# Product brief: two-wheel Arduino robot car

**Who and why**
- Schools and clubs need a small car that pupils program and then steer from a smartphone.
- Its works should stay in sight, and parts should swap with ones that schools already own.

**Volume**
- 2,000 cars a year, sold assembled, without cells.

**Targets**
- Fits a storage bin of 230 × 180 × 95 mm.
- At most 400 g without cells.
- Carries 0.25 kg on top.
- At least 0.3 m/s on a level floor with that load, until the cells are spent.
- Climbs a 1 in 10 ramp with that load on fresh cells.
- Turns on the spot within a 300 mm circle.
- Phone link works at 8 m in a room.
- One set of cells lasts a 45-minute lesson.
- Has a horn, and free fixing points at the front for pupils' own sensors.

**Must fit**
- Four AA cells (IEC R6, 14.5 × 50.5 mm), 6 V, changed by hand without tools. They stay in when the car is lifted or tipped.
- A control board with the Arduino Uno's outline, 68.6 × 53.3 mm, and its four holes.
- Common hobby drive units, as spares: body 37 × 22.4 × 18.6 mm; shaft 5.4 mm with 3.7 mm across its flats, 37 mm from end to end; two through-holes 17.5 mm apart, 20.6 mm behind the shaft.

**Use and environment**
- Smooth indoor floors, 10 to 35 °C, dry to humid air, no splashes.
- Pupils shove the car sideways and push wheels on and off.

**Our means**
- We are a small maker of teaching kits. Our shop and regular suppliers cover woodwork, printing, machining, sheet metal, laser cutting, casting, plastics and rubber moulding, wire forming, circuit boards and catalogue parts.

## Design

## What a lesson asks of the car

I allow 335 g for the car and 95 g for four cells. With the 250 g load that makes 680 g, or 6.7 N.

- **Ramp:** 0.67 N for the slope plus 0.33 N rolling drag (5 % assumed) is 1.0 N. On two wheels of 33.5 mm radius that is 0.017 N m each.
- **Sideways shove:** I allow 0.8 of the whole weight on one tyre, 0.8 × 6.67 = 5.3 N, besides its wheel load.
- **Wheel load:** with the load set to one side, about half the weight, 3.3 N.

## Three points on the floor, and a plate between the wheels

| Choice | Taken | Rejected, and why |
|---|---|---|
| Support | Two driven wheels and a ball caster | Four driven wheels: two more drives and wheels (about 122 g) for a 52 g caster with its posts give about 405 g, over the limit. Swivel caster: it must swing round at each reversal and pushes the nose aside |
| Plate height | 52 mm, notched for the wheels | Above the 67 mm tyres: the 30 mm of boards and wires on top would then end near 100 mm, over 95 |
| Plate | 3 mm MDF, about 48 g | 3 mm aluminium: 124 g more, so 459 g. At 1.5 mm it passes, but it conducts beneath bare pins and loose wires |
| Reduction | 48:1 | 120:1: 80 rpm at 6 V, or 0.28 m/s, too slow even on fresh cells |
| Motor switching | Double bridge chip, rated from 2 V, 1.5 A for each motor | Common one-chip bridge: 0.8 A lasting, against a 1 A stall at 6 V. 4 A transistors: their gate drivers are rated from 3.5 V, and the supply can drop to about 2.6 V |

The plate is 206 mm long and 160 mm across the nose. Its waist is 103 mm, which leaves 3.5 mm to each tyre. The farthest point from the axle's middle is the nose, at 133 mm, so the car spins within 266 mm.

If the caster carries half the weight, the plate bends ahead of the brackets: 3.3 N × 74 mm over (92 × 3²/6) mm³ is 1.8 MPa, against about 23 MPa for MDF in bending.

Boards and wires fill the deck's middle, so the load's place is engraved ahead of the axle: a frame of 36 × 42 mm, with a weight drawn in it, at each side of the control board. All 250 g in one frame lies 20 mm outside the line from tyre to ball, which is 2.45 × 20 = 49 N mm. The car without cells, its centre about 20 mm ahead of the axle, holds against that with 3.3 × 44 = 145 N mm.

Each gearmotor hangs on an upright 6 mm MDF bracket. A 38 mm tenon locates it, and two screws pull on nuts in T-slots. The sideways shove acts 52 mm below the plate, and the wheel's 3.3 N acts 39 mm outside the bracket's middle. With 3 mm from screw centre to bracket face, each screw sees about (5.3 × 52 + 3.3 × 39) / 3 / 2 = 67 N. On the 6.4 mm² beneath its nut that is 10.5 MPa before tightening; that the MDF's edge bears it isn't shown.

## 48:1 inside the hobby gearbox

A size-130 motor gives 2.3 mN m stalled and 9,600 rpm free at 6 V. Through 48:1 at 73 % the wheel gets 0.08 N m stalled. The drop in the cells and the bridge leaves 0.063 with one wheel stalled, and about 0.054 with both. The ramp needs 0.017, below the rated 0.03. Free speed is 200 rpm, or 0.70 m/s.

All gears but the motor's pinion share two axes, 11.25 mm apart. Four stages fit: 8:32 on a crown gear, then 9:36, 18:27 and 15:30, all of module 0.5. The 27-tooth wheel ends 0.35 mm short of the motor's pinion. Nylon and acetal alternate, so no teeth mesh with their own plastic.

The second gear turns on the output shaft's own axis, so the shaft must be thin there. The wheel's 3.3 N acts 18.4 mm outside the outer journal, and a shove's 5.3 N acts 33.5 mm from the axle line. With 16.6 mm between the journals, the inner one carries up to (3.3 × 18.4 + 5.3 × 33.5) / 16.6 = 14.4 N. Behind the output gear the moment is 14.4 × 13.3 = 192 N mm. On a 2 mm pin that is 244 MPa: too much for nylon, easy for hardened steel, which yields above 1,500 MPa. So a steel spindle joins two moulded stubs. The outer journal then carries 17.7 N on 5.4 × 1.7 mm, or 1.9 MPa, and runs plain in the ABS case.

## Nylon that swells on a steel spindle

Humid air lengthens the nylon but not the steel. The 24 mm spindle therefore bottoms in both stubs and sets the second gear's end play, 0.4 mm. I estimate that warmth and middling humidity take up to 0.2 and moulding scatter 0.12; the spindle's own length may take 0.05 more. The spindle also carries a push on the wheel past that gear.

## Cells that hang upside down

The holder sits under the plate, mouth down, between axle and caster. Hands reach the cells from below, and the deck is left to the control board. Four lips in each bay stand 13.2 mm apart, so a 14.5 mm cell snaps past them and hangs there. Polypropylene walls give way for this. The thinnest R6 cells, 13.5 mm, leave only 0.3 mm of hold, so the lips may have to close in.

## Starting two motors on AA cells

Spent cells give 4.5 V behind about 1.8 ohm. At 0.6 A, and with 0.3 ohm in the bridge, the motors see 3.34 V: 111 rpm, or 0.39 m/s free and about 0.34 with the load. A step-up converter keeps the logic at 5 V while the motor supply sags.

Starting both motors at once drops that supply to about 2.6 V. Gate drivers rated from 3.5 V would cut in and out there, so the driver board has a bridge chip rated from 2 V. Each wheel then starts with 0.08 × 2.5 / 6 = 0.033 N m, against 0.006 for rolling drag. The chip's inputs may stand only 0.5 V above its supply, so on the control board a resistor and a Schottky diode in each line hold the 5 V signals down as the supply sags. These parts and the converter aren't in the model yet, which shows only the bare control board and its sockets.

## Pieces and how they are made

| Pieces | Material | Process | What it asks of the shape |
|---|---|---|---|
| Plate, brackets | MDF | Laser cutting and engraving; some holes drilled | Flat parts; tenons and T-slots for joints |
| Case halves, rims | ABS | Injection moulding | Draft; slides for the rim's groove |
| Motor pinion, second gear, output gear, inner stub | PA6 | Injection moulding | Gates clear of thrust faces |
| Crown gear, third gear | Acetal | Injection moulding | Gate pad behind the web |
| Motor strap | PET, 0.6 mm | Laser, hot bending | One flat blank |
| Tyres | Natural rubber | Pressed | Strips off its core ring |
| Cell tray | PP | Injection moulding | Floor slots beneath lips and ramps |
| Contact springs | Spring steel, nickel-plated | Wire coiling | Eye and cone in one wire |
| Contact rivets | Brass C260 | Cold heading | Hollow tail to roll over |
| Caster spacers | Brass C360 | Sawn, turned | Hexagon bar, tapped ends |
| Three circuit boards | FR4 | Etched, populated | Through-holes for plugs |

At 4,000 a year of each gear and case half, moulds make sense. The plate needs no tool, so its slots can change with the lessons.

Bought parts include the motors, bridge chip, pins, screws, ball caster, Bluetooth module, sounder and connectors.

## Wires through one opening

A 34 × 15 mm opening behind the control board passes the driver's, cells' and horn's wires. A tie gathers most of them. Motor leads run in a sleeve round each bracket's tail to screw terminals. The radio lies above the plate.

## Build order and repair

1. Build each gearbox in its inner half, add motor and strap, and bolt it to its bracket.
2. Fit the control board's standoffs first, since the cell tray hides their screws.
3. Screw on drives, tray, caster, driver board and control board, and tape on the buzzer board; plug in and tie the wires.
4. Push on the wheels, with the shaft's inner end backed, and screw them fast.

A wheel comes off after one screw. Behind it are the two bolts that hold a gearmotor.

## Check against the brief

| Target | Verdict |
|---|---|
| 230 × 180 × 95 mm | Met: 206 × 162 × about 85, over the wires |
| 400 g | Estimated 335 g; to be weighed |
| 0.25 kg load | Plate strong enough, at 1.8 of about 23 MPa; its place is engraved ahead of the axle, at each side of the control board. Centred more than about (3.3 × 20 + 0.93 × 53) / 2.45 = 47 mm behind the axle, it tips the car back; the tail needs a keep-off mark, still to be drawn |
| 0.3 m/s on spent cells | Calculated 0.34; starting both motors at once can drop the supply to about 2.6 V, and the bridge is rated from 2 V; to be tested |
| 1 in 10 ramp | Calculated: 0.017 N m needed, 0.03 rated; to be tested |
| 300 mm turning circle | Met: 266 mm |
| 8 m link, 45 minutes | To be tested |
| Horn, sensor places | Sounder fitted, but muffled by its seal; places met: four 3 mm holes and five slots |
| AA cells | Length met: 54.6 mm between walls, less 1.3 for the button and 50.5 for the cell, leaves 2.8 for the spring, or 2.3 where a solder tag lies beneath it; the bays are only about 14.55 mm wide at the cell's axis, so fit in width and hold when tipped are to be tested, and the bays widened if cells bind |
| Uno board, hobby drives | Met: the given sizes are kept |
| Shoves, wheels on and off | Open: pull-test the T-slots, with wider nuts if the MDF crushes; test the wheel screw's thread in nylon over many changes |
| 10 to 35 °C, humid | Second gear keeps only about 0.03 mm play by estimate (0.4 - 0.2 - 0.12 - 0.05), and humid air swells PA6 further; the gear must be shortened, by how much is to be worked out and tested |

Weak spots that stay open:

- The caster's spacers stand on bare MDF. A 10 N bump at the ball's centre, 44 mm below, puts about 88 N on the edge of each 5 mm spacer, near what MDF bears. A washer beneath the plate too must spread it. The caster's housing clears the floor by only 4.3 mm. Thresholds are out.
- Wires and boards below are uncovered, and the gearbox has no seals; the buyer must say whether hands need a guard there.
- There is no brake or stop button; the slide switch, not modelled yet, is to cut the drives.
- The sounder's wash seal muffles the horn until it is peeled off, which must join the build order.

design.py (build123d, millimetres) builds the pieces and their assembly, and ends with product, the parts list, where each made piece names the folder of its shop programs. Its other words: bodies: what moves as one, the first standing still; joins: how the copies of a body hold; joints: a tree, each at 0 in the pose drawn; flexible: thin and springy; couples: gears, screws, belts and cables; rolls: how it runs on the floor; cables: drawn only; order: each copy with the way it comes from, and how far; show: about six seconds of the product at work; set: formed after fitting; along: threaded on before the wire is fixed; in_place: wound, tied or threaded where it sits; carries: the load of its use; yearly: how many are made in a year; spec: the ratings, loads, sizes and flows of such a product; drives: what moves each axis; tools: tool points with their payload. Part 1 of 2:

FILE: design.py
"""Two-wheel robot car, steered from a smartphone. The nose (the caster's end) points to +y, and y = 0 is the axle line."""

from math import acos, asin, cos, degrees, pi, radians, sin, tan

from build123d import *


# Stance
TYRE_D, TYRE_W = 67, 26
AXLE_Z = TYRE_D / 2
TRACK = 136
PLATE_Z, PLATE_T = 52, 3
DECK_Z = PLATE_Z + PLATE_T
SIDES = (-1, 1)
LEAD_IN = 0.3

# Screws and nuts, all M2.5
SCREW_D, SCREW_PITCH, SCREW_HOLE = 2.5, 0.45, 2.8
NUT_AF, NUT_H = 5, 2
SUNK_HEAD_D, SUNK_HEAD_H = 4.7, 1.5  # ISO 7046
COUNTERSINK_D = SCREW_D + 2 * SUNK_HEAD_H  # ISO 15065
WASHER_D, WASHER_HOLE, WASHER_T = 8, 2.7, 0.8  # DIN 9021

# Plate
NOSE_R, NOSE_Y = 80, 53
TAIL_R, TAIL_Y = 88, 15
WAIST, NOTCH = 103, 80
SHOULDER_R, TAIL_CORNER_R = 7, 2
RIM_SLOT = (30, 4.2)
RIM_SLOTS = [(0, 123, 0), *[(s * 49.2, 100.7, -s * 45) for s in SIDES], *[(s * 68.5, 62, 90) for s in SIDES]]
TAIL_SLOT, TAIL_SLOT_Y, TAIL_SLOT_R = (58, 10), -56, 3.5
OPENING, OPENING_Y = (34, 15), -6.5
SHORT_SLOT, SHORT_SLOT_AT = (6.6, 3.6), (-38, 61.5)
SPARE_HOLE = 3
SENSOR_HOLES = [(s * x, y) for s in SIDES for x, y in ((46, 90.5), (27, 112.5))]
SWIVEL_SQUARE = 21.4
LOAD_AT, LOAD_FRAME, LOAD_LINE, LOAD_DEPTH = (46.7, 64), (36, 42), 0.8, 0.3  # engraved at each side of the controller

# Bracket
BRACKET_X, BRACKET_T = 26, 6
BRACKET_L, BRACKET_Y, BRACKET_DROP = 70, -13, 15
BRACKET_RISE = PLATE_Z - AXLE_Z
TENON_L, TENON_PLAY = 38, 0.3
T_SLOT_SPAN, T_SLOT_DEPTH, T_NUT_DEPTH = 57, 10, 5.5
SHAFT_WINDOW, BOSS_WINDOW, HOOK_WINDOW = 9, 5, 7

# Gear train, 48:1: (teeth, profile shift)
MODULE, PRESSURE_ANGLE, BACKLASH = 0.5, 20, 0.1
ADDENDUM, DEDENDUM, ROOT_ROUND = 1.1, 1.2, 0.2  # modules: long teeth stay in mesh over the play of their bores
MOTOR_PINION, CROWN_TEETH = (8, 0.4), 32
CROWN_PINION, SECOND_WHEEL = (9, 0.4), (36, -0.4)
SECOND_PINION, THIRD_WHEEL = (18, 0), (27, 0)  # this wheel's tips stay 0.35 short of the motor pinion's end, and 0.45 above it
THIRD_PINION, OUTPUT_WHEEL = (15, 0.2), (30, -0.2)
PIN_X = -MODULE * (THIRD_PINION[0] + OUTPUT_WHEEL[0]) / 2
PIN_D, PIN_L = 2, 15.8  # needle roller DIN 5402, length h13: never longer than this
# The spindle bottoms in the inner stub and in the output gear: its length sets the second gear's end play, and it carries a push on the wheel past that gear
SPINDLE_L = 24
SPINDLE_END = SPINDLE_L / 2
RUNNING_BORE, PIN_SOCKET, PRESS_BORE = 2.15, 2.05, 1.94
GEAR_HUB_D = 3.8
CROWN_FACE = 0.9
# Levels along the axle, from the gearbox's middle plane toward the wheel
CROWN_HUB_Z, CROWN_BACK_Z, CROWN_TOP_Z = -5, -4, 1.4
CROWN_LINE_Z = -MODULE * (MOTOR_PINION[0] / 2 + MOTOR_PINION[1])
SECOND_Z, SECOND_W, SECOND_TOP_Z = -1.2, 1.8, 4.5
THIRD_HUB_Z, THIRD_Z, THIRD_W, THIRD_TOP_Z = 1.5, 3.1, 1.4, 7.1
OUTPUT_Z, OUTPUT_W = 5, 2.2
END_PLAY = 0.1
SECOND_PLAY = 0.4  # the second gear's whole end play: it and its two neighbours are nylon, and swell on the steel spindle
STUB_NECK_L, STUB_NECK_BORE = 3, 2.3  # carries the second gear past the crown gear's rim
# Each gear is gated on its web, clear of its thrust faces: on a pad where there is room behind it, else in a dimple
GATE_SEAT_D, GATE_DIMPLE_H = 1.8, 0.7
WEB_GATE, OUTPUT_GATE = (0, 4.2), (0, 3.2)
PINION_L, PINION_Z = 4.5, 2
# Output shaft of the standard "TT" gearmotor
STUB_D, STUB_FLATS, STUB_END, FLAT_START = 5.4, 3.7, 18.5, 10.5
STUB_CORE_D, STUB_CORE_L, WHEEL_SCREW_L = 1.4, 5.3, 6
PIN_SLOPE = tan(radians(0.6))  # draft of stubs and core pins
COLLAR_D, COLLAR_T = 7.4, 1.2

# Gearbox case
CASE_W, CASE_H, CASE_WALL, CASE_CORNER_R, CASE_DRAFT = 18.6, 22.4, 1.3, 4.5, 0.7
CASE_FRONT, CASE_REAR, CASE_EDGE_R = 11.2, -25.8, 0.5
CASE_INSIDE_R = 0.6
CASE_X = BRACKET_X + BRACKET_T + CASE_W / 2
BULKHEAD_X, MOTOR_X = -24.2, -25.4
NECK_END, NECK_WALL, NECK_PLAY = -37.2, 1, 0.1
TAB_L, TAB_W, TAB_T, TAB_HOLE = 5.5, 5, 1.5, 2
HOOK_X, HOOK_L, HOOK_RAMP, HOOK_W, HOOK_H = -30, 4.5, 2, 4.8, 2.6
MOUNT_X, MOUNT_SPAN, MOUNT_HOLE, MOUNT_BOSS_D = -20.6, 17.5, 3, 5.2
CASE_SCREW_X, CASE_SCREW_SPAN, CASE_SCREW_BOSS_D = -22.7, 10.2, 3.8
CASE_SCREW_D, CASE_SCREW_L, CASE_SCREW_HOLE, CASE_SCREW_PILOT = 1.7, 13, 1.8, 1.4
CASE_SCREW_BORE_D, CASE_SCREW_BORE_H = 3.5, 1.6
PEG_AT, PEG_D, PEG_H, PEG_BOSS_D = 8.3, 1.6, 1.8, 3.6
PIN_BOSS_D, PIN_FOOT_Z, LOCATOR_D, LOCATOR_H = 4.4, -7.4, 4, 2
JOURNAL_BORE, JOURNAL_BOSS_D = 5.6, 8
JOURNAL_Z = OUTPUT_Z + OUTPUT_W + END_PLAY

# Motor, size 130
MOTOR_D, MOTOR_FLATS, MOTOR_L, CAN_L, CAN_WALL = 20, 15, 25, 20.3, 0.6
MOTOR_NOSE_D, MOTOR_NOSE_H, MOTOR_TAIL_D, MOTOR_TAIL_H = 6, 1.6, 10, 2
MOTOR_SHAFT_L, MOTOR_BUSH_BORE = 9.5, 2.06
CAP_RIB_W, CAP_RIB_SPAN, CAP_RIB_L = 1, 3, 1.5
ARMATURE_D, ARMATURE_Z, ARMATURE_L = 13, -14, 9
LUG_SPAN, LUG_Z, LUG_H = 12, -22.5, 1.4

# Motor strap
STRAP_T, STRAP_W, STRAP_BEND_R, STRAP_WEB = 0.6, 9, 1.5, 3
STRAP_GAP = MOTOR_FLATS + 2 * (NECK_PLAY + NECK_WALL)
STRAP_HOOK = HOOK_X - (MOTOR_X - MOTOR_L)
STRAP_WINDOW = (HOOK_L + 0.5, HOOK_W + 0.6)
STRAP_EYE, STRAP_CORNER_R = MOTOR_TAIL_D + 0.2, 1
STRAP_PAD = [(7, STRAP_W / 2), (3.5, STRAP_EYE / 2 + STRAP_WEB), (-3.5, STRAP_EYE / 2 + STRAP_WEB), (-7, STRAP_W / 2)]

# Wheel, from the tyre's middle plane outward
RIM_D, RIM_W, RIM_WALL = 54, 24.6, 1.5
BEAD_Z, RIM_RIB = 9.7, 1.5
HUB_D, HUB_Z, HUB_WALL = 14.5, -14.7, 1.4
SOCKET_FLOOR_Z = CASE_X + STUB_END - TRACK / 2
SOCKET_BOSS_D, SOCKET_GRIP = 8, 0.06
SPOKES, SPOKE_Z, SPOKE_T, DISH_D, DISH_Z = 5, 8.5, 2.5, 19, 4
WINDOW_D, WINDOW_AT = 20, 22.5
TREAD_BLOCKS, TREAD_DEPTH, TREAD_STAGGER = 25, 0.8, 2
TYRE_WALL, TYRE_CROWN, TYRE_SHOULDER_R, TYRE_GRIP = 1.7, 0.9, 2.8, 1.2
SHOULDER_BLOCK_Z, SHOULDER_BLOCK_L = 7.2, 5.9
CHEVRON_Z, CHEVRON_W, CHEVRON_L, CHEVRON_SKEW, CHEVRON_LEAD = 0.6, 4.9, 5, 3, 2.7

# Ball caster, a bought ball transfer unit, from the back of its flange toward the floor
CASTER_Y, CASTER_SPAN, CASTER_H = 96, 39, 20
BALL_D, BALL_SEAT_D, MOUTH_D = 16, 16.1, 15
FLANGE_R, EAR_R, FLANGE_T = 15.8, 4.5, 1
DOME = [(14.1, FLANGE_T, 1.2), (13, 10.6, 3), (10.4, 12.4, 1.5), (9, 15.4, 2.5)]  # foot, shoulder, crease and crown: radius, height, blend
DOME_H = 15.7
SPACER_AF, SPACER_THREAD, SPACER_DRILL = 5, 8, 10
SPACER_L = PLATE_Z - CASTER_H

# Holder for four AA cells (IEC R6, 14.5 x 50.5), empty
TRAY_W, TRAY_L, TRAY_H, TRAY_Y = 63.8, 57.5, 15, 53
TRAY_FLOOR, TRAY_SIDE, TRAY_END, TRAY_DRAFT = 1.2, 1.3, 1.5, 0.5
BAY_PITCH, DIVIDER_T = 15.5, 1.1
DIVIDER_DIP, DIVIDER_DIP_H = 27, 3
CONTACT_Z, CONTACT_WALL = 10, TRAY_END - 0.15
FINGER_NOTCH, FINGER_NOTCH_H = 18, 3
CORNER_NOTCH, CORNER_NOTCH_H, CORNER_NOTCH_Y = 2.4, 8, 25.6
# Four lips in each bay reach past the cell's middle; the walls that carry them spring aside as it goes in
LIP_GAP, LIP_Z, LIP_LAND = 13.2, 12.8, 0.3
SIDE_LIP_Y, SIDE_LIP_L = 16.5, 13
DIVIDER_LIP_Y, DIVIDER_LIP_L = (16, 22), 4  # in turn from bay to bay, so that no two lie back to back
RAMP_W, RAMP_H, RAMP_Z = 3, 0.9, 12.5  # leads a cell's pip over the button's rim
BLADE_T, BLADE_OVER, SHUT_OFF = 1.1, 0.1, 3  # a slot in the floor under each lip and ramp lets the mould form it
LINK_SLIT, LINK_SLIT_Z = 1.7, 6.4
LEAD_WAY, LEAD_WAY_H, LEAD_WAY_WALL, LEAD_WAY_L = 3.2, 1.7, 0.8, 49
CELL_MARK, CELL_MARK_TIP, CELL_MARK_DEPTH = (9, 22), (4, 2), 0.2
PLUS_MARK, PLUS_MARK_Y, EJECTOR_D, EJECTOR_Y = (3.4, 1), 16, 4.8, 22
GATE_PAD_D = 5
WIRE_D, EYE_R, SPRING_R = 0.5, 1.4, 4
LINK_COILS, LINK_PITCH = [3.8, 3.5, 3.2, 2.9, 2.6, 2.3, 2, 1.8], 2.2  # radius of each half turn
END_COILS, END_PITCH = [3.9, 3.7, 3.5, 3.3, 3.1, 2.9], 3.2  # the rivet's head and the anvil pass through this cone
BUTTON_D, BUTTON_H, BUTTON_RIM = 4.6, 0.8, 0.25
RIVET_D, RIVET_HOLE, RIVET_BORE, RIVET_ROLL_D, RIVET_SPOT_D = 2, 2.1, 1.4, 3.2, 4.2
RIVET_WALL = (RIVET_D - RIVET_BORE) / 2
RIVET_GRIP = CONTACT_WALL + WIRE_D
BAYS = [(k - 1.5) * BAY_PITCH for k in range(4)]
TRAY_GATE = (BAYS[1], 0)
CONTACT_Y = TRAY_L / 2 - CONTACT_Z * tan(radians(TRAY_DRAFT)) - CONTACT_WALL
LEAD_WAY_Y = LEAD_WAY / 2 + 0.6 - CONTACT_Y
BUTTONS, MINUS_POLE = [(x, SIDES[k % 2]) for k, x in enumerate(BAYS)], (BAYS[-1], -1)
TRAY_RIVETS = [*BUTTONS, MINUS_POLE]
TAG_L, TAG_W, TAG_T, TAG_EYE = 7, 2, WIRE_D, 1
# Each spring's wire: its start, its heading and its moves
SPRING_EYE = [(135, EYE_R, 0)] * 2
LINK_CONE, END_CONE = ([(180, SPRING_R, 0), *[(180, radius, pitch) for radius in coils], (180, coils[-1], WIRE_D + 0.2)] for coils, pitch in ((LINK_COILS, LINK_PITCH), (END_COILS, END_PITCH)))
LINK_LEAN = degrees(asin((SPRING_R - EYE_R) / BAY_PITCH))
LINK_SPRING = ((BAY_PITCH + polar(EYE_R, 180 - LINK_LEAN)[0], polar(EYE_R, 180 - LINK_LEAN)[1]), 270 - LINK_LEAN, [*SPRING_EYE, (BAY_PITCH * cos(radians(LINK_LEAN)),), *LINK_CONE])
END_SPRING = ((EYE_R, 0), 90, [*SPRING_EYE, (180, (EYE_R + SPRING_R) / 2, 0), *END_CONE])

# Boards; the places of parts are in each board's own frame, parts on +z
BOARD_T, BOARD_HOLE, PIN_HOLE, TERMINAL_HOLE, LEAD_L = 1.6, 2.7, 1, 1.3, 2.5
HEADER_PITCH, HEADER_H, HEADER_PIN, HEADER_PIN_L, JUMPER_H = 2.54, 2.5, 0.64, 6, 14
DRIVER, DRIVER_Y, DRIVER_GAP = (23.2, 29.5), -34.2, 5
DRIVER_HOLES = [(s * 9.1, -8.9) for s in SIDES]
DRIVER_HEADER_AT = (0, -13)
BRIDGE, BRIDGE_AT = (2, 3, 0.8), (0, 0)
PAD_D, PAD_Y = 8, -28  # backs the terminals against a screwdriver
TERMINALS_AT = [(s * 5.8, 10.1) for s in SIDES]
TERMINAL, TERMINAL_PITCH, TERMINAL_ENTRY_Z = (10.6, 7.6, 10), 5, 3.4
TERMINAL_SCREW_D, TERMINAL_SCREW_SINK, TERMINAL_SLIT = 3.8, 1, (0.6, 4.2, 3)
BUZZER, BUZZER_AT, TAPE = (16, 32), (40.2, 42.2), (12, 12, 2)
BUZZER_HEADER_AT, SOUNDER_AT, TAPE_Y = (0, -13.2), (0, 7), -3.5
SOUNDER_D, SOUNDER_H, SOUNDER_PITCH = 12, 9.5, 7.6
# The controller has the outline and the holes of an Arduino Uno
CONTROLLER, CONTROLLER_Y, CONTROLLER_GAP = (53.3, 68.6), 59.2, 10
CONTROLLER_HOLES = [(-24.1, 20.3), (24.1, 19.1), (-19.1, -31.7), (8.9, -31.7)]
XH_PITCH, XH_FLOOR, XH_H, XH_PIN_H, XH_PLUG_H = 2.5, 2, 7, 6, 9.8  # JST XH
DRIVE_SOCKET_AT, CELL_SOCKET_AT, HORN_SOCKET_AT = (-12, -18), (17.5, -18), (8, -18)
RADIO_SOCKET_AT, RADIO_SOCKET_L, RADIO_SOCKET_BACK = (0, -24.3), 8.5, 1.5
RADIO, RADIO_MODULE = (16, 37), (13, 27, 2)

# Wires
LEAD_D, JUMPER_D, SLEEVE_D = 1.3, 1.3, 2.8
TIE_AT, TIE_INSIDE, TIE_W, TIE_T = (3.5, -1.5, 36), (6.4, 3.4), 2.5, 0.8

UP = (Align.CENTER, Align.CENTER, Align.MIN)
DOWN = (Align.CENTER, Align.CENTER, Align.MAX)
MOUNTS = [(MOUNT_X, s * MOUNT_SPAN / 2) for s in SIDES]
CASE_SCREWS = [(CASE_SCREW_X, s * CASE_SCREW_SPAN / 2) for s in SIDES]
PEGS = [(PEG_AT, s * PEG_AT) for s in SIDES]
T_SLOTS = [BRACKET_Y + s * T_SLOT_SPAN / 2 for s in SIDES]
BRACKET_SCREWS = [(s * (BRACKET_X + BRACKET_T / 2), y) for s in SIDES for y in T_SLOTS]
CASTER_SCREWS = [(s * CASTER_SPAN / 2, CASTER_Y) for s in SIDES]
TRAY_SCREWS = [(x, TRAY_Y) for x in (BAYS[0], BAYS[-1])]
DRIVER_SCREWS = [(x, DRIVER_Y + y) for x, y in DRIVER_HOLES]
CONTROLLER_SCREWS = [(x, CONTROLLER_Y + y) for x, y in CONTROLLER_HOLES]


def polar(radius, angle):
    return radius * cos(radians(angle)), radius * sin(radians(angle))


def row(count, pitch):
    return [(k - (count - 1) / 2) * pitch for k in range(count)]


# ---------------------------------------------------------------- chassis


def make_plate():
    with BuildPart() as plate:
        with BuildSketch() as outline:
            with Locations((0, NOSE_Y)):
                Circle(NOSE_R)
            split(bisect_by=Plane.ZX.offset(NOTCH / 2))
            with BuildSketch():
                with Locations((0, TAIL_Y)):
                    Circle(TAIL_R)
                split(bisect_by=Plane.XZ.offset(NOTCH / 2))
            Rectangle(WAIST, NOTCH)
            for y, radius in ((NOTCH / 2, SHOULDER_R), (-NOTCH / 2, TAIL_CORNER_R)):
                fillet([v for v in outline.vertices() if abs(v.Y - y) < 0.01 and abs(v.X) > WAIST / 2 + 1], radius)
        extrude(amount=PLATE_T)
        with BuildSketch():
            with Locations(*[Location((x, y), angle) for x, y, angle in RIM_SLOTS]):
                SlotOverall(*RIM_SLOT)
            with Locations((0, TAIL_SLOT_Y)):
                RectangleRounded(*TAIL_SLOT, TAIL_SLOT_R)
            with Locations((0, OPENING_Y)):
                SlotOverall(*OPENING, rotation=90)
            with Locations(SHORT_SLOT_AT):
                SlotOverall(*SHORT_SLOT, rotation=90)
            with Locations(*[(s * (BRACKET_X + BRACKET_T / 2), BRACKET_Y) for s in SIDES]):
                Rectangle(BRACKET_T + TENON_PLAY, TENON_L + TENON_PLAY)
            with Locations(*SENSOR_HOLES):
                Circle(SPARE_HOLE / 2)
            with Locations((0, CASTER_Y)), GridLocations(SWIVEL_SQUARE, SWIVEL_SQUARE, 2, 2):
                Circle(SPARE_HOLE / 2)
            with Locations(*BRACKET_SCREWS, *CASTER_SCREWS, *TRAY_SCREWS, *DRIVER_SCREWS):
                Circle(SCREW_HOLE / 2)
            # Room for the gate's vestige on the cell tray's back, so that the tray lies flat
            with Locations((-TRAY_GATE[0], TRAY_Y + TRAY_GATE[1])):
                Circle(GATE_PAD_D / 2)
        extrude(amount=PLATE_T, mode=Mode.SUBTRACT)
        # The controller's screws lie flush under the cell tray
        with Locations(*[Pos(x, y) * Rot(180, 0, 0) for x, y in CONTROLLER_SCREWS]):
            CounterSinkHole(SCREW_HOLE / 2, COUNTERSINK_D / 2, counter_sink_angle=90)
        # The load's two places: a frame with a weight and its ring in it
        with BuildSketch(Plane.XY.offset(PLATE_T)), Locations(*[(s * LOAD_AT[0], LOAD_AT[1]) for s in SIDES]):
            Rectangle(*LOAD_FRAME)
            Rectangle(LOAD_FRAME[0] - 2 * LOAD_LINE, LOAD_FRAME[1] - 2 * LOAD_LINE, mode=Mode.SUBTRACT)
            Trapezoid(10, 7, 75)
            with Locations((0, 5)):
                Circle(2.2)
                Circle(1, mode=Mode.SUBTRACT)
        extrude(amount=-LOAD_DEPTH, mode=Mode.SUBTRACT)
    return plate.part


def make_bracket():
    """Flat: x along the car, y up, the axle at the origin."""
    with BuildPart() as bracket:
        with BuildSketch():
            with Locations((BRACKET_Y, (BRACKET_RISE - BRACKET_DROP) / 2)):
                Rectangle(BRACKET_L, BRACKET_RISE + BRACKET_DROP)
            with Locations((BRACKET_Y, BRACKET_RISE + PLATE_T / 2)):
                Rectangle(TENON_L, PLATE_T)
            with Locations(*[(x, BRACKET_RISE - T_SLOT_DEPTH / 2) for x in T_SLOTS]):
                Rectangle(SCREW_HOLE, T_SLOT_DEPTH, mode=Mode.SUBTRACT)
            with Locations(*[(x, BRACKET_RISE - T_NUT_DEPTH - (NUT_H + TENON_PLAY) / 2) for x in T_SLOTS]):
                Rectangle(NUT_AF + TENON_PLAY, NUT_H + TENON_PLAY, mode=Mode.SUBTRACT)
            Circle(SHAFT_WINDOW / 2, mode=Mode.SUBTRACT)
            with Locations((PIN_X, 0)):
                Circle(BOSS_WINDOW / 2, mode=Mode.SUBTRACT)
            with Locations((HOOK_X - HOOK_L / 2, 0)):
                Rectangle(HOOK_WINDOW, HOOK_WINDOW, mode=Mode.SUBTRACT)
            with Locations(*MOUNTS):
                Circle(SCREW_HOLE / 2, mode=Mode.SUBTRACT)
        extrude(amount=BRACKET_T)
    return bracket.part


# ---------------------------------------------------------------- gearbox: z along the axle, the motor toward -x


def flatted(diameter, flats):
    """A circle with two flats, square to y."""
    with BuildSketch() as section:
        Circle(diameter / 2)
        Rectangle(diameter + 1, flats, mode=Mode.INTERSECT)
    return section.sketch


def case_outline(inset=0):
    with BuildSketch() as outline:
        with Locations(((CASE_FRONT + CASE_REAR) / 2, 0)):
            Rectangle(CASE_FRONT - CASE_REAR - 2 * inset, CASE_H - 2 * inset)
        fillet(outline.vertices().group_by(Axis.X)[-1], CASE_CORNER_R - inset)
    return outline.sketch


def case_half():
    """What both halves share: the joint face on z = 0, the back toward +z."""
    depth, floor = CASE_W / 2, CASE_W / 2 - CASE_WALL
    front, side = CASE_FRONT - CASE_WALL, CASE_H / 2 - CASE_WALL
    throat, boss_x = (CASE_SCREW_SPAN - CASE_SCREW_BOSS_D) / 2, MOUNT_X + MOUNT_BOSS_D / 2
    room = [(BULKHEAD_X, throat), (CASE_SCREW_X + CASE_SCREW_BOSS_D / 4, throat), (boss_x, MOUNT_SPAN / 2 - MOUNT_BOSS_D / 4), (boss_x, side), (front, side)]
    with BuildPart() as neck:
        extrude(Plane.YZ.offset(BULKHEAD_X) * flatted(MOTOR_D + 2 * (NECK_PLAY + NECK_WALL), STRAP_GAP), amount=NECK_END - BULKHEAD_X)
        with BuildSketch():
            Rectangle(-2 * NECK_END, 2 * CASE_H)
        extrude(amount=depth, taper=CASE_DRAFT, mode=Mode.INTERSECT)
    with BuildPart() as motor_seat:
        extrude(Plane.YZ.offset(BULKHEAD_X) * flatted(MOTOR_D + 2 * NECK_PLAY, MOTOR_FLATS + 2 * NECK_PLAY), amount=-MOTOR_L)
        with BuildSketch(Plane.XY.offset(-1)), Locations((MOTOR_X + floor * tan(radians(CASE_DRAFT)), 0)):
            Rectangle(MOTOR_L, 2 * CASE_H, align=(Align.MAX, Align.CENTER))
        extrude(amount=depth + 1, taper=CASE_DRAFT, mode=Mode.INTERSECT)
        fillet([e for e in motor_seat.edges() if e.center().Z > 0 and e.center().X > NECK_END - 2], CASE_INSIDE_R)
    # Gear room, with solid corners for the bolts and screws
    with BuildPart() as gear_room:
        with BuildSketch() as plan:
            Polygon(*[(x, -y) for x, y in room], *reversed(room), align=None)
            fillet(plan.vertices().group_by(Axis.X)[-1], CASE_CORNER_R - CASE_WALL)
            fillet([v for v in plan.vertices() if BULKHEAD_X + 0.1 < v.X < 0 and abs(v.Y) < side - 0.1], MOUNT_BOSS_D / 2)
        extrude(amount=floor, taper=CASE_DRAFT)
        with Locations(*PEGS):
            Cone(PEG_BOSS_D / 2, PEG_BOSS_D / 2 + floor * tan(radians(CASE_DRAFT)), floor, align=UP, mode=Mode.SUBTRACT)
        fillet([e for e in gear_room.edges() if e.center().Z > 0.1], CASE_INSIDE_R)
    with BuildPart() as half:
        extrude(case_outline(), amount=depth, taper=CASE_DRAFT)
        fillet([e for e in half.edges().group_by(Axis.Z)[-1] if e.center().X > CASE_REAR + 1], CASE_EDGE_R)
        add(neck.part)
        add(motor_seat.part, mode=Mode.SUBTRACT)
        add(gear_room.part, mode=Mode.SUBTRACT)
        # Saddle for the motor's nose
        with BuildSketch(Plane.YZ.offset(MOTOR_X)):
            Circle(MOTOR_NOSE_D / 2 + NECK_PLAY)
        extrude(amount=MOTOR_NOSE_H, both=True, mode=Mode.SUBTRACT)
        with Locations((0, 0, JOURNAL_Z)):
            Cylinder(JOURNAL_BOSS_D / 2, floor - JOURNAL_Z, align=UP)
        # End tab and strap hook
        with Locations((CASE_FRONT + (TAB_L - CASE_WALL / 2) / 2, 0)):
            Box(TAB_L + CASE_WALL / 2, TAB_W, TAB_T, align=UP)
        with BuildSketch(Plane.XZ):
            foot = STRAP_GAP / 2
            Polygon((HOOK_X - HOOK_L, foot), (HOOK_X, foot), (HOOK_X, foot + HOOK_H), (HOOK_X - HOOK_L + HOOK_RAMP, foot + HOOK_H), align=None)
        extrude(amount=HOOK_W / 2, both=True)
        with BuildSketch():
            Circle(JOURNAL_BORE / 2)
            with Locations((CASE_FRONT + TAB_L - TAB_W / 2, 0)):
                Circle(TAB_HOLE / 2)
        extrude(amount=depth, mode=Mode.SUBTRACT)
        with Locations(*MOUNTS):
            Cone(MOUNT_HOLE / 2 + depth * PIN_SLOPE, MOUNT_HOLE / 2, depth, align=UP, mode=Mode.SUBTRACT)
        chamfer([e for e in half.edges().filter_by(GeomType.CIRCLE) if abs(e.radius - JOURNAL_BORE / 2) < 0.01 and abs(e.center().Z - JOURNAL_Z) < 0.01], LEAD_IN)
    return half.part


def make_inner_case():
    """The half against the bracket: it carries the gear pin, the pegs and the screw heads."""
    with BuildPart() as case:
        add(case_half())
        with Locations((PIN_X, 0, -CROWN_HUB_Z + END_PLAY)):
            Cylinder(PIN_BOSS_D / 2, CASE_W / 2 + CROWN_HUB_Z - CASE_WALL, align=UP)
        with Locations((PIN_X, 0, -PIN_FOOT_Z)):
            Cylinder(PIN_SOCKET / 2, CASE_W / 2, align=DOWN, mode=Mode.SUBTRACT)
        with Locations((PIN_X, 0, CASE_W / 2)):
            Cylinder(LOCATOR_D / 2, LOCATOR_H, align=UP)
        fillet(case.edges().group_by(Axis.Z)[-1].filter_by(GeomType.CIRCLE), CASE_EDGE_R)
        with Locations(*PEGS):
            Cylinder(PEG_D / 2, PEG_H, align=DOWN)
        chamfer(case.edges().group_by(Axis.Z)[0], LEAD_IN)
        with Locations(*[(x, y, CASE_W / 2) for x, y in CASE_SCREWS]):
            Cone(CASE_SCREW_HOLE / 2 + CASE_W / 2 * PIN_SLOPE, CASE_SCREW_HOLE / 2, CASE_W / 2, align=DOWN, mode=Mode.SUBTRACT)
            Hole(CASE_SCREW_BORE_D / 2, CASE_SCREW_BORE_H)
    return case.part


def make_outer_case():
    """The half toward the wheel."""
    with BuildPart() as case:
        add(case_half())
        with Locations((PIN_X, 0, THIRD_TOP_Z + END_PLAY)):
            Cylinder(PIN_BOSS_D / 2, CASE_W / 2 - THIRD_TOP_Z - CASE_WALL, align=UP)
        with Locations((PIN_X, 0)):
            Cylinder(PIN_SOCKET / 2, PIN_FOOT_Z + PIN_L + END_PLAY, align=UP, mode=Mode.SUBTRACT)
        with Locations(*PEGS):
            depth = CASE_W / 2 - CASE_WALL
            Cone((PEG_D + END_PLAY) / 2, (PEG_D + END_PLAY) / 2 - depth * PIN_SLOPE, depth, align=UP, mode=Mode.SUBTRACT)
        with Locations(*CASE_SCREWS):
            depth = CASE_SCREW_L - CASE_W / 2 + CASE_SCREW_BORE_H + 1
            Cone(CASE_SCREW_PILOT / 2, CASE_SCREW_PILOT / 2 - depth * PIN_SLOPE, depth, align=UP, mode=Mode.SUBTRACT)
    return case.part


def half_tooth(teeth, shift, radius):
    """Half the angle that an involute tooth takes up at a radius, in degrees, without backlash."""
    alpha = radians(PRESSURE_ANGLE)
    base = MODULE * teeth / 2 * cos(alpha)
    there = acos(base / max(radius, base))
    return degrees((pi / 2 + 2 * shift * tan(alpha)) / teeth + tan(alpha) - alpha - tan(there) + there)


def spur(teeth, shift, phase=0):
    """Outline of an involute gear with a tooth at the phase angle; shifted pinions have their tips shortened."""
    pitch = MODULE * teeth / 2
    root, tip = pitch + MODULE * (shift - DEDENDUM), pitch + MODULE * (ADDENDUM + min(shift, shift / 2))
    start = max(root, pitch * cos(radians(PRESSURE_ANGLE)))
    flank = [(r, half_tooth(teeth, shift, r) - degrees(BACKLASH / 4 / pitch)) for r in (start, (2 * start + tip) / 3, tip)]
    with BuildSketch() as gear:
        with BuildLine():
            for k in range(teeth):
                at = phase + 360 * k / teeth
                for side in SIDES:
                    ThreePointArc(*[polar(r, at + side * half) for r, half in flank])
                    if start > root:
                        Line(polar(root, at + side * flank[0][1]), polar(start, at + side * flank[0][1]))
                Line(polar(tip, at - flank[2][1]), polar(tip, at + flank[2][1]))
                ThreePointArc(polar(root, at + flank[0][1]), polar(root - MODULE * ROOT_ROUND, at + 180 / teeth), polar(root, at + 360 / teeth - flank[0][1]))
        make_face()
    return gear.sketch


def make_motor_pinion():
    with BuildPart() as pinion:
        extrude(spur(*MOTOR_PINION), amount=PINION_L, dir=(0, 0, 1))
        Hole(PRESS_BORE / 2)
    return pinion.part


def make_crown_gear():
    inner = MODULE * CROWN_TEETH / 2
    root, tip = CROWN_LINE_Z - 1.2 * MODULE, CROWN_LINE_Z + 0.9 * MODULE
    with BuildPart() as tooth:
        # At each radius a face gear's tooth is the rack that rolls on the motor pinion there
        for radius in (inner, inner + CROWN_FACE):
            rolling = radius * MOTOR_PINION[0] / CROWN_TEETH
            slope = tan(acos(MODULE * MOTOR_PINION[0] / 2 * cos(radians(PRESSURE_ANGLE)) / rolling))
            half = pi * radius / CROWN_TEETH - rolling * radians(half_tooth(*MOTOR_PINION, rolling)) - BACKLASH / 2
            at_root, at_tip = min(half - slope * (root + rolling), 0.42 * pi * MODULE), half - slope * (tip + rolling)
            with BuildSketch(Plane.YZ.offset(radius)):
                Polygon((-at_root, root), (at_root, root), (at_tip, tip), (-at_tip, tip), align=None)
        loft(ruled=True)
    with BuildPart() as gear:
        with Locations((0, 0, CROWN_BACK_Z)):
            Cylinder(inner + CROWN_FACE + 0.1, root - CROWN_BACK_Z, align=UP)
            Cylinder(GEAR_HUB_D / 2, CROWN_BACK_Z - CROWN_HUB_Z, align=DOWN)
            with Locations(WEB_GATE):
                Cylinder(GATE_SEAT_D / 2, CROWN_BACK_Z - CROWN_HUB_Z, align=DOWN)
        with PolarLocations(0, CROWN_TEETH, start_angle=180 / CROWN_TEETH):
            add(tooth.part)
        extrude(Pos(0, 0, root) * spur(*CROWN_PINION), amount=CROWN_TOP_Z - root, dir=(0, 0, 1))
        Hole(RUNNING_BORE / 2)
    return gear.part


def on_axle(gear):
    """Outline of a gear on the axle line, with a gap toward the gear pin."""
    return spur(*gear, 180 + 180 / gear[0])


def compound_gear(wheel, pinion, wheel_z, width, top_z):
    with BuildPart() as gear:
        extrude(Pos(0, 0, wheel_z) * wheel, amount=width, dir=(0, 0, 1))
        extrude(Pos(0, 0, wheel_z + width) * pinion, amount=top_z - wheel_z - width, dir=(0, 0, 1))
    return gear.part


def make_second_gear():
    """Runs free on the output spindle; only its hub bears on the output gear."""
    with BuildPart() as gear:
        add(compound_gear(on_axle(SECOND_WHEEL), on_axle(SECOND_PINION), SECOND_Z, SECOND_W, SECOND_TOP_Z))
        with Locations((0, 0, SECOND_TOP_Z)):
            Cylinder(GEAR_HUB_D / 2, OUTPUT_Z - (SECOND_PLAY - END_PLAY) - SECOND_TOP_Z, align=UP)
        with Locations((*WEB_GATE, SECOND_Z)):
            Cylinder(GATE_SEAT_D / 2, GATE_DIMPLE_H, align=UP, mode=Mode.SUBTRACT)
        Hole(RUNNING_BORE / 2)
    return gear.part


def make_third_gear():
    """Runs free on the gear pin, above the crown gear."""
    with BuildPart() as gear:
        add(compound_gear(spur(*THIRD_WHEEL), spur(*THIRD_PINION), THIRD_Z, THIRD_W, THIRD_TOP_Z))
        with Locations((0, 0, THIRD_HUB_Z)):
            Cylinder(GEAR_HUB_D / 2, THIRD_Z - THIRD_HUB_Z, align=UP)
            with Locations(WEB_GATE):
                Cylinder(GATE_SEAT_D / 2, THIRD_Z - THIRD_HUB_Z, align=UP)
        Hole(RUNNING_BORE / 2)
    return gear.part


def stub(less=0):
    """One end of the output shaft, along +z, so much under size: a journal, then two flats, all with draft."""
    at = lambda across, z: ((across - less) / 2 - (z - FLAT_START) * PIN_SLOPE, z)
    start, tip = JOURNAL_Z - END_PLAY, STUB_END - LEAD_IN
    with BuildPart() as end:
        with BuildSketch(Plane.XZ):
            Polygon((0, start), at(STUB_D, start), at(STUB_D, tip), at(STUB_D - 2 * LEAD_IN, STUB_END), (0, STUB_END), align=None)
        revolve(axis=Axis.Z)
        with BuildSketch(Plane.YZ):
            Polygon(at(STUB_FLATS, FLAT_START), (STUB_D, FLAT_START), (STUB_D, STUB_END + 1), at(STUB_FLATS, STUB_END + 1), align=None)
            mirror(about=Plane.YZ)
        extrude(amount=STUB_D, both=True, mode=Mode.SUBTRACT)
    return end.part


def make_output_gear():
    with BuildPart() as gear:
        extrude(Pos(0, 0, OUTPUT_Z) * on_axle(OUTPUT_WHEEL), amount=OUTPUT_W, dir=(0, 0, 1))
        add(stub())
        with Locations((*OUTPUT_GATE, OUTPUT_Z)):
            Cylinder(GATE_SEAT_D / 2, GATE_DIMPLE_H, align=UP, mode=Mode.SUBTRACT)
        Cylinder(PRESS_BORE / 2, SPINDLE_END, align=UP, mode=Mode.SUBTRACT)
        with Locations((0, 0, STUB_END)):
            Hole(STUB_CORE_D / 2, STUB_CORE_L)
    return gear.part


def make_inner_stub():
    shoulder = END_PLAY - SECOND_Z + STUB_NECK_L
    with BuildPart() as end:
        add(stub())
        with Locations((0, 0, JOURNAL_Z - END_PLAY)):
            Cylinder(STUB_D / 2, JOURNAL_Z - END_PLAY - shoulder, align=DOWN)
            Cylinder(COLLAR_D / 2, COLLAR_T, align=DOWN)
        # The neck stands clear of the spindle, and its end takes the second gear's thrust
        with Locations((0, 0, shoulder)):
            Cylinder(GEAR_HUB_D / 2, STUB_NECK_L, align=DOWN)
            Cone(STUB_NECK_BORE / 2 + STUB_NECK_L * PIN_SLOPE, STUB_NECK_BORE / 2, STUB_NECK_L, align=DOWN, mode=Mode.SUBTRACT)
        Cylinder(PRESS_BORE / 2, SPINDLE_END, align=UP, mode=Mode.SUBTRACT)
        with Locations((0, 0, STUB_END)):
            Hole(STUB_CORE_D / 2, STUB_CORE_L)
    return end.part


def make_strap():
    """A U round the motor's end cap: its inside bottom on z = 0, its legs toward +z."""
    eye_end = STRAP_HOOK + STRAP_WEB
    eye_start = STRAP_HOOK - STRAP_WINDOW[0] - STRAP_WEB
    with BuildPart() as strap:
        with BuildSketch(Plane.XZ):
            for grown, mode in ((STRAP_T, Mode.ADD), (0, Mode.SUBTRACT)):
                with Locations((0, -grown)):
                    RectangleRounded(STRAP_GAP + 2 * grown, 2 * eye_end, STRAP_BEND_R + grown, align=(Align.CENTER, Align.MIN), mode=mode)
        extrude(amount=STRAP_EYE, both=True)
        with BuildSketch(Plane.YZ):
            with Locations((0, (eye_start + eye_end) / 2)):
                RectangleRounded(STRAP_WINDOW[1] + 2 * STRAP_WEB, eye_end - eye_start, STRAP_CORNER_R)
            with Locations((0, -1)):
                Rectangle(STRAP_W, eye_end, align=(Align.CENTER, Align.MIN))
            with Locations((0, STRAP_HOOK)):
                Rectangle(STRAP_WINDOW[1], STRAP_WINDOW[0], align=(Align.CENTER, Align.MAX), mode=Mode.SUBTRACT)
        extrude(amount=STRAP_GAP, both=True, mode=Mode.INTERSECT)
        with BuildSketch():
            Polygon(*STRAP_PAD, *[(-x, -y) for x, y in STRAP_PAD], align=None)
        extrude(amount=-STRAP_T)
        Hole(STRAP_EYE / 2)
    return strap.part


# ---------------------------------------------------------------- motor (bought): the shaft along +z from the front face


def make_motor_can():
    with BuildPart() as can:
        extrude(flatted(MOTOR_D, MOTOR_FLATS), amount=-CAN_L)
        chamfer(can.edges().group_by(Axis.Z)[-1], CAN_WALL / 2)
        extrude(Pos(0, 0, -CAN_WALL) * flatted(MOTOR_D - 2 * CAN_WALL, MOTOR_FLATS - 2 * CAN_WALL), amount=-CAN_L, mode=Mode.SUBTRACT)
        Cylinder(MOTOR_NOSE_D / 2, MOTOR_NOSE_H, align=UP)
        Hole(MOTOR_BUSH_BORE / 2)
        with Locations((0, 0, -CAN_L)), GridLocations(1, CAP_RIB_SPAN, 1, 2):
            Box(MOTOR_D + 1, CAP_RIB_W, CAP_RIB_L, align=UP, mode=Mode.SUBTRACT)
    return can.part


def make_motor_cap():
    with BuildPart() as cap:
        extrude(Pos(0, 0, -MOTOR_L) * flatted(MOTOR_D, MOTOR_FLATS), amount=MOTOR_L - CAN_L)
        fillet(cap.edges().group_by(Axis.Z)[0], 1)
        with BuildSketch(Plane.XY.offset(-CAN_L)):
            with GridLocations(1, CAP_RIB_SPAN, 1, 2):
                Rectangle(MOTOR_D, CAP_RIB_W)
            Circle(MOTOR_D / 2, mode=Mode.INTERSECT)
        extrude(amount=CAP_RIB_L)
        extrude(Pos(0, 0, 1 - MOTOR_L) * flatted(MOTOR_D - 4 * CAN_WALL, MOTOR_FLATS - 4 * CAN_WALL), amount=MOTOR_L, mode=Mode.SUBTRACT)
        with Locations((0, 0, -MOTOR_L)):
            Cylinder(MOTOR_TAIL_D / 2, MOTOR_TAIL_H, align=DOWN)
            with GridLocations(MOTOR_D, 1, 2, 1):
                Box(2 * CAN_WALL, CAP_RIB_SPAN - CAP_RIB_W, MOTOR_L - CAN_L, align=UP, mode=Mode.SUBTRACT)
        with Locations((0, 0, -MOTOR_L - MOTOR_TAIL_H + CAN_WALL)):
            Cylinder(MOTOR_BUSH_BORE / 2, MOTOR_L, align=UP, mode=Mode.SUBTRACT)
    return cap.part


def make_motor_magnet():
    with BuildPart() as magnet:
        with BuildSketch(Plane.XY.offset(ARMATURE_Z - 1.5)):
            Circle(MOTOR_D / 2 - CAN_WALL)
            Circle(ARMATURE_D / 2 + 0.3, mode=Mode.SUBTRACT)
            Rectangle(MOTOR_D, MOTOR_FLATS - 3, align=(Align.MIN, Align.CENTER), mode=Mode.INTERSECT)
        extrude(amount=ARMATURE_L + 3)
    return magnet.part


def make_motor_rotor():
    """Shaft, three-pole armature with its coils, and commutator."""
    with BuildPart() as rotor:
        with BuildSketch(Plane.XY.offset(ARMATURE_Z)):
            Circle(ARMATURE_D / 2)
            with PolarLocations(ARMATURE_D / 2, 3, start_angle=60):
                Rectangle(ARMATURE_D / 2, 1.5, mode=Mode.SUBTRACT)
        extrude(amount=ARMATURE_L)
        with Locations((0, 0, ARMATURE_Z + ARMATURE_L / 2)), PolarLocations(ARMATURE_D / 4, 3):
            Box(3.5, 5, ARMATURE_L + 4)
        with Locations((0, 0, 1.2 - MOTOR_L)):
            Cylinder(2, 6, align=UP)
        with Locations((0, 0, MOTOR_SHAFT_L)):
            Cylinder(PIN_D / 2, MOTOR_SHAFT_L + MOTOR_L + 1, align=DOWN)
    return rotor.part


def make_motor_lug():
    """A brush's solder lug, standing on the cap's flat."""
    with BuildPart() as lug:
        Box(1.6, LUG_H, 3, align=(Align.CENTER, Align.MIN, Align.CENTER))
        fillet(lug.edges().filter_by(Axis.X).group_by(Axis.Y)[-1], 0.6)
    return lug.part


# ---------------------------------------------------------------- wheel: z along the axle, outward


def make_rim():
    bore, seat, half = RIM_D / 2 - RIM_WALL, RIM_D / 2, RIM_W / 2
    lean = tan(radians(CASE_DRAFT))
    hub, hub_top = HUB_D / 2, HUB_D / 2 + (DISH_Z - HUB_Z) * lean
    ribs = [(seat, BEAD_Z - RIM_RIB), (seat + RIM_RIB, BEAD_Z - RIM_RIB), (seat + RIM_RIB - LEAD_IN, BEAD_Z), (seat, BEAD_Z), (seat, half)]
    with BuildPart() as rim:
        # Five-pointed star of spokes
        with BuildSketch(Plane.XY.offset(SPOKE_Z)):
            Circle(bore + RIM_WALL / 2)
            Circle(DISH_D / 2, mode=Mode.SUBTRACT)
            with PolarLocations(WINDOW_AT, SPOKES, start_angle=90):
                Circle(WINDOW_D / 2, mode=Mode.SUBTRACT)
        extrude(amount=SPOKE_T)
        # Barrel with the two ribs that the tyre's beads lie against, and the dished hub
        with BuildSketch(Plane.XZ):
            Polygon((bore + half * lean, -half), *[(r, -z) for r, z in reversed(ribs)], *ribs, (bore, half), (bore - SPOKE_Z * lean, SPOKE_Z), align=None)
            Polygon((0, HUB_Z), (hub, HUB_Z), (hub_top, DISH_Z - HUB_WALL / 2), (DISH_D / 2 + HUB_WALL, SPOKE_Z), (DISH_D / 2 + HUB_WALL, SPOKE_Z + SPOKE_T), (DISH_D / 2 - 0.2, SPOKE_Z + SPOKE_T), (DISH_D / 2 - 0.4, SPOKE_Z + 0.5),
                    (hub_top - HUB_WALL, DISH_Z), (hub - HUB_WALL, HUB_Z + HUB_WALL), (SOCKET_BOSS_D / 2 + 0.1, HUB_Z + HUB_WALL), (SOCKET_BOSS_D / 2, SOCKET_FLOOR_Z + HUB_WALL), (0, SOCKET_FLOOR_Z + HUB_WALL), align=None)
        revolve(axis=Axis.Z)
        # Socket for the flats of the gearmotor's shaft, and the hole for the screw that keeps the wheel on
        with Locations((0, 0, CASE_X - TRACK / 2)):
            add(stub(SOCKET_GRIP), mode=Mode.SUBTRACT)
        Hole(CASE_SCREW_HOLE / 2)
        chamfer(rim.faces().sort_by(Axis.Z)[0].inner_wires()[0].edges(), LEAD_IN)
    return rim.part


def tyre_section(radius, width, shoulder_r, foot, foot_width):
    """A crowned section in the XZ plane, from the foot radius out."""
    wall = radius - TYRE_CROWN
    with BuildSketch(Plane.XZ) as section:
        with BuildLine():
            ThreePointArc((wall, -width / 2), (radius, 0), (wall, width / 2))
            Polyline((wall, width / 2), (foot, foot_width / 2), (foot, -foot_width / 2), (wall, -width / 2))
        make_face()
        fillet(section.vertices().group_by(Axis.X)[-1], shoulder_r)
    return section.sketch


def tread_pitch(side):
    """One half of the tread, one pitch long: a shoulder block and half a chevron; x round the tyre, y across it."""
    chevron = [(-CHEVRON_L + CHEVRON_SKEW, 0), (CHEVRON_L + CHEVRON_SKEW, 0), (CHEVRON_L - CHEVRON_SKEW, CHEVRON_W), (-CHEVRON_L - CHEVRON_SKEW, CHEVRON_W)]
    with BuildSketch() as blocks:
        with Locations((0, side * (SHOULDER_BLOCK_Z + TYRE_W / 4))):
            RectangleRounded(SHOULDER_BLOCK_L, TYRE_W / 2, 0.8)
        Polygon(*[(CHEVRON_LEAD + x / 2, side * (CHEVRON_Z + y)) for x, y in chevron[::side]], align=None)
    return blocks.sketch


def make_tyre():
    """As moulded: its beads are 2 % under the rim's size, and stretch onto it."""
    carcass, seat = TYRE_D / 2 - TREAD_DEPTH, (RIM_D - TYRE_GRIP) / 2
    with BuildPart() as tyre:
        for side in SIDES:
            turns = [360 * k / TREAD_BLOCKS + side * TREAD_STAGGER / 2 for k in range(TREAD_BLOCKS)]
            with BuildSketch(*[Plane(Rot(0, 0, turn) * Plane.YZ.offset(RIM_D / 2 + TYRE_SHOULDER_R).location) for turn in turns]):
                add(tread_pitch(side))
            extrude(amount=TYRE_D / 2 - seat)
        revolve(tyre_section(TYRE_D / 2, TYRE_W + 0.4, TYRE_SHOULDER_R, seat, TYRE_W - 0.4), Axis.Z, mode=Mode.INTERSECT)
        revolve(tyre_section(carcass, TYRE_W - 0.2, TYRE_SHOULDER_R, seat, RIM_W), Axis.Z)
        # Hollow between the two beads
        revolve(tyre_section(carcass - TYRE_WALL, 2 * BEAD_Z + 2, 1, RIM_D / 2 + RIM_RIB + END_PLAY, 2 * BEAD_Z), Axis.Z, mode=Mode.SUBTRACT)
        Cylinder(RIM_D / 2 + RIM_RIB + END_PLAY, 2 * BEAD_Z, mode=Mode.SUBTRACT)
    return tyre.part


# ---------------------------------------------------------------- caster: z from the back of the flange toward the floor


def flange_outline():
    """A round flange with two ears."""
    reach = CASTER_SPAN / 2
    angle = degrees(acos((FLANGE_R - EAR_R) / reach))
    (bx, by), (ex, ey) = polar(FLANGE_R, angle), polar(EAR_R, angle)
    with BuildSketch() as outline:
        with BuildLine():
            for s in SIDES:
                ThreePointArc((-bx, s * by), (0, s * FLANGE_R), (bx, s * by))
                ThreePointArc((s * (reach + ex), -ey), (s * (reach + EAR_R), 0), (s * (reach + ex), ey))
                for t in SIDES:
                    Line((s * bx, t * by), (s * (reach + ex), t * ey))
        make_face()
    return outline.sketch


def make_caster_housing():
    """The unit's fixed part, closed by its maker. Its load cup and the small balls that circulate in it are not drawn"""
    with BuildPart() as housing:
        with BuildSketch(Plane.XZ) as section:
            Polygon((0, 0), (CASTER_SPAN, 0), (CASTER_SPAN, FLANGE_T), *[(r, z) for r, z, _ in DOME], (MOUTH_D / 2, DOME_H), (0, DOME_H), align=None)
            for r, z, blend in DOME:
                fillet(section.vertices().sort_by_distance((r, z))[0], blend)
        revolve(axis=Axis.Z)
        extrude(flange_outline(), amount=CASTER_H, dir=(0, 0, 1), mode=Mode.INTERSECT)
        with Locations((0, 0, CASTER_H - BALL_D / 2)):
            Sphere(BALL_SEAT_D / 2, mode=Mode.SUBTRACT)
            Cylinder(MOUTH_D / 2, BALL_D, align=UP, mode=Mode.SUBTRACT)
        with GridLocations(CASTER_SPAN, 1, 2, 1):
            Hole(SCREW_HOLE / 2)
    return housing.part


def make_caster_spacer():
    with BuildPart() as spacer:
        with BuildSketch():
            RegularPolygon(SPACER_AF / 2, 6, major_radius=False)
        extrude(amount=SPACER_L)
        core = (SCREW_D - SCREW_PITCH) / 2
        hole = [(0, 0), (SCREW_D / 2, 0), (SCREW_D / 2, SPACER_THREAD), (core, SPACER_THREAD), (core, SPACER_DRILL), (0, SPACER_DRILL + core / tan(radians(59)))]
        with BuildSketch(Plane.XZ):
            Polygon(*hole, align=None)
            Polygon(*[(r, SPACER_L - z) for r, z in reversed(hole)], align=None)
        revolve(axis=Axis.Z, mode=Mode.SUBTRACT)
    return spacer.part


def make_caster_ball():
    with BuildPart() as ball:
        Sphere(BALL_D / 2)
    return ball.part


# ---------------------------------------------------------------- cell holder: the back on z = 0, open toward +z


TRAY_LEAN = tan(radians(TRAY_DRAFT))
TRAY_INSIDE_W = TRAY_W - 2 * (TRAY_SIDE + TRAY_H * TRAY_LEAN)


def wall_plane(x, y, toward):
    """An upright plane whose x runs from a wall into the bay, and whose y is the height."""
    return Plane((x, y, 0), (*toward, 0), (toward[1], -toward[0], 0))


def lips():
    """Each lip's plane at its crest, its length, and how far behind the crest its wall lies at that height."""
    rise, found = (LIP_Z - TRAY_FLOOR) * TRAY_LEAN, []
    for k, x in enumerate(BAYS):
        for s in SIDES:
            outside = x == s * BAYS[-1]
            y, length, wall = (SIDE_LIP_Y, SIDE_LIP_L, TRAY_INSIDE_W / 2 - BAYS[-1]) if outside else (DIVIDER_LIP_Y[k % 2], DIVIDER_LIP_L, (BAY_PITCH - DIVIDER_T) / 2)
            found += [(wall_plane(x + s * LIP_GAP / 2, end * y, (-s, 0)), length, wall + rise - LIP_GAP / 2) for end in SIDES]
    return found


def ramps():
    """Each ramp's plane, on the end wall at the height of its foot."""
    return [wall_plane(x, end * (CONTACT_Y + (RAMP_Z - CONTACT_Z) * TRAY_LEAN), (0, -end)) for x, end in BUTTONS]


def tray_blades():
    """The rooms under the lips and ramps: each follows its wall's draft, and leans by the shut-off angle on its three free sides."""
    rooms = [*[(plane, length, -back, LIP_Z) for plane, length, back in lips()], *[(plane, RAMP_W, 0, RAMP_Z) for plane in ramps()]]
    with BuildPart() as blades:
        for plane, length, wall, height in rooms:
            for z in (0, height):
                draft, lean = (height - z) * TRAY_LEAN, (height - z) * tan(radians(SHUT_OFF))
                with BuildSketch(Plane(plane.origin, plane.x_dir, (0, 0, 1)).offset(z)), Locations((wall - draft, 0)):
                    Rectangle(draft + BLADE_T + lean, length + 2 * (BLADE_OVER + lean), align=(Align.MIN, Align.CENTER))
            loft(ruled=True)
    return blades.part

def make_tray():
    inside_l = 2 * (CONTACT_Y - (CONTACT_Z - TRAY_FLOOR) * TRAY_LEAN)
    spread = 2 * (TRAY_H - TRAY_FLOOR) * TRAY_LEAN
    blades = tray_blades()
    with BuildPart() as dividers:
        with BuildSketch(Plane.XY.offset(TRAY_FLOOR)), GridLocations(BAY_PITCH, 1, 3, 1):
            Rectangle(DIVIDER_T, inside_l + TRAY_END)
        extrude(amount=TRAY_H - TRAY_FLOOR, taper=TRAY_DRAFT)
        with BuildSketch(Plane.YZ), Locations((0, TRAY_H - DIVIDER_DIP_H / 2)):
            Trapezoid(DIVIDER_DIP, DIVIDER_DIP_H, 70, rotation=180)
        extrude(amount=TRAY_W / 2, both=True, mode=Mode.SUBTRACT)
    with BuildPart() as tray:
        with BuildSketch():
            RectangleRounded(TRAY_W, TRAY_L, 0.8)
        extrude(amount=TRAY_H, taper=TRAY_DRAFT)
        with BuildSketch(Plane.XY.offset(TRAY_FLOOR)):
            Rectangle(TRAY_INSIDE_W, inside_l)
        with BuildSketch(Plane.XY.offset(TRAY_H)):
            Rectangle(TRAY_INSIDE_W + spread, inside_l + spread)
        loft(ruled=True, mode=Mode.SUBTRACT)
        add(dividers.part)
        # The sunk outline of a cell and a plus in each bay show its way round; the ejectors leave round marks, and a pad stays over the gate
        with BuildSketch(Plane.XY.offset(TRAY_FLOOR)):
            for x, end in BUTTONS:
                with Locations((x, 0)):
                    Rectangle(*CELL_MARK)
                    with GridLocations(1, 2 * EJECTOR_Y, 1, 2):
                        Circle(EJECTOR_D / 2)
                with Locations((x, end * (CELL_MARK[1] + CELL_MARK_TIP[1]) / 2)):
                    Rectangle(*CELL_MARK_TIP)
                with Locations((x, end * PLUS_MARK_Y)), PolarLocations(0, 2, angular_range=180):
                    Rectangle(*PLUS_MARK)
            with Locations(TRAY_GATE):
                Circle(GATE_PAD_D / 2, mode=Mode.SUBTRACT)
        extrude(amount=-CELL_MARK_DEPTH, mode=Mode.SUBTRACT)
        # Slits for the three links
        for x, end in ((-BAY_PITCH, 1), (0, -1), (BAY_PITCH, 1)):
            wall = lambda z: end * (CONTACT_Y + (z - CONTACT_Z) * TRAY_LEAN)
            with BuildSketch(Plane.YZ.offset(x)):
                corners = [(wall(LINK_SLIT_Z), LINK_SLIT_Z), (wall(TRAY_H), TRAY_H), (end * (CONTACT_Y - LINK_SLIT - 0.2), TRAY_H), (end * (CONTACT_Y - LINK_SLIT), LINK_SLIT_Z)]
                Polygon(*corners[::end], align=None)
            extrude(amount=DIVIDER_T, both=True, mode=Mode.SUBTRACT)
        # The two leads cross behind the middle bays, in a channel that opens into the outer ones
        with Locations((0, LEAD_WAY_Y, 0)):
            Box(2 * BAY_PITCH, LEAD_WAY + 2 * LEAD_WAY_WALL, LEAD_WAY_H + LEAD_WAY_WALL, align=UP)
            Box(LEAD_WAY_L, LEAD_WAY, LEAD_WAY_H, align=UP, mode=Mode.SUBTRACT)
        # Finger notches in the side walls, and notches at the corners that let these walls spring
        for s in SIDES:
            with BuildSketch(Plane.YZ.offset(s * TRAY_W / 2)):
                with Locations((0, TRAY_H - FINGER_NOTCH_H / 2)):
                    Trapezoid(FINGER_NOTCH, FINGER_NOTCH_H, 70, rotation=180)
                with Locations((0, TRAY_H - CORNER_NOTCH_H / 2)), GridLocations(2 * CORNER_NOTCH_Y, 1, 2, 1):
                    Trapezoid(CORNER_NOTCH, CORNER_NOTCH_H, 87, rotation=180)
            extrude(amount=2 * TRAY_SIDE, both=True, mode=Mode.SUBTRACT)
        # Lips with their lead-in, and the ramps to the buttons
        add(blades, mode=Mode.SUBTRACT)
        for plane, length, back in lips():
            root = -back - END_PLAY
            with BuildSketch(plane):
                Polygon((root, LIP_Z + root), (0, LIP_Z), (0, LIP_Z + LIP_LAND), (root, TRAY_H), align=None)
            extrude(amount=length / 2, both=True)
        with BuildSketch(*ramps()):
            Polygon((-END_PLAY, RAMP_Z), (RAMP_H, RAMP_Z), (RAMP_H, RAMP_Z + LIP_LAND), (-END_PLAY, TRAY_H), align=None)
        extrude(amount=RAMP_W / 2, both=True)
        with Locations(*[(x, 0) for x, _ in TRAY_SCREWS]):
            Hole(SCREW_HOLE / 2)
        with Locations(*[Pos(x, end * CONTACT_Y, CONTACT_Z) * Rot(90, 0, 0) for x, end in TRAY_RIVETS]):
            Cylinder(RIVET_HOLE / 2, 2 * TRAY_END, mode=Mode.SUBTRACT)
        # The minus pole's rivet holds a tag and a spring, so its wall is spot-faced by the tag's thickness
        with Locations(Pos(MINUS_POLE[0], -CONTACT_Y - CONTACT_WALL + TAG_T, CONTACT_Z) * Rot(90, 0, 0)):
            Cylinder(RIVET_SPOT_D / 2, TRAY_END, align=UP, mode=Mode.SUBTRACT)
    return tray.part


def wire_spring(start, heading, moves):
    """Wire swept along moves: (length,) goes straight; (degrees, radius, pitch) turns to the left about +z and climbs."""
    here = Vector(*start, WIRE_D / 2)
    slopes = [move[2] / (2 * pi * move[1]) if len(move) > 1 else 0 for move in moves]
    blends = [min(a, b) for a, b in zip([0, *slopes], [*slopes, slopes[-1]])]
    with BuildLine() as path:
        for k, move in enumerate(moves):
            if len(move) == 1:
                here = Line(here, here + Vector(polar(move[0], heading))) @ 1
                continue
            turn, radius, pitch = move
            centre = here + Vector(polar(radius, heading + 90))
            points = [centre + Vector(*polar(radius, heading - 90 + turn * f), pitch * turn / 360 * f) for f in (0, 0.25, 0.5, 0.75, 1)]
            if pitch:
                ends = [Vector(*polar(1, heading + turn * f), blends[k + f]).normalized() for f in (0, 1)]
                Spline(*points, tangents=ends, tangent_scalars=(1, 1))
            else:
                ThreePointArc(*points[::2])
            here, heading = points[-1], heading + turn
    wire = path.wire()
    with BuildPart() as spring:
        with BuildSketch(Plane(wire @ 0, z_dir=wire % 0)) as section:
            Circle(WIRE_D / 2)
        sweep(section.sketch, wire, is_frenet=True)
    return spring.part


def make_link_spring():
    """A conical spring on the origin, whose tail ends in an eye under the next bay's button."""
    return wire_spring(*LINK_SPRING)
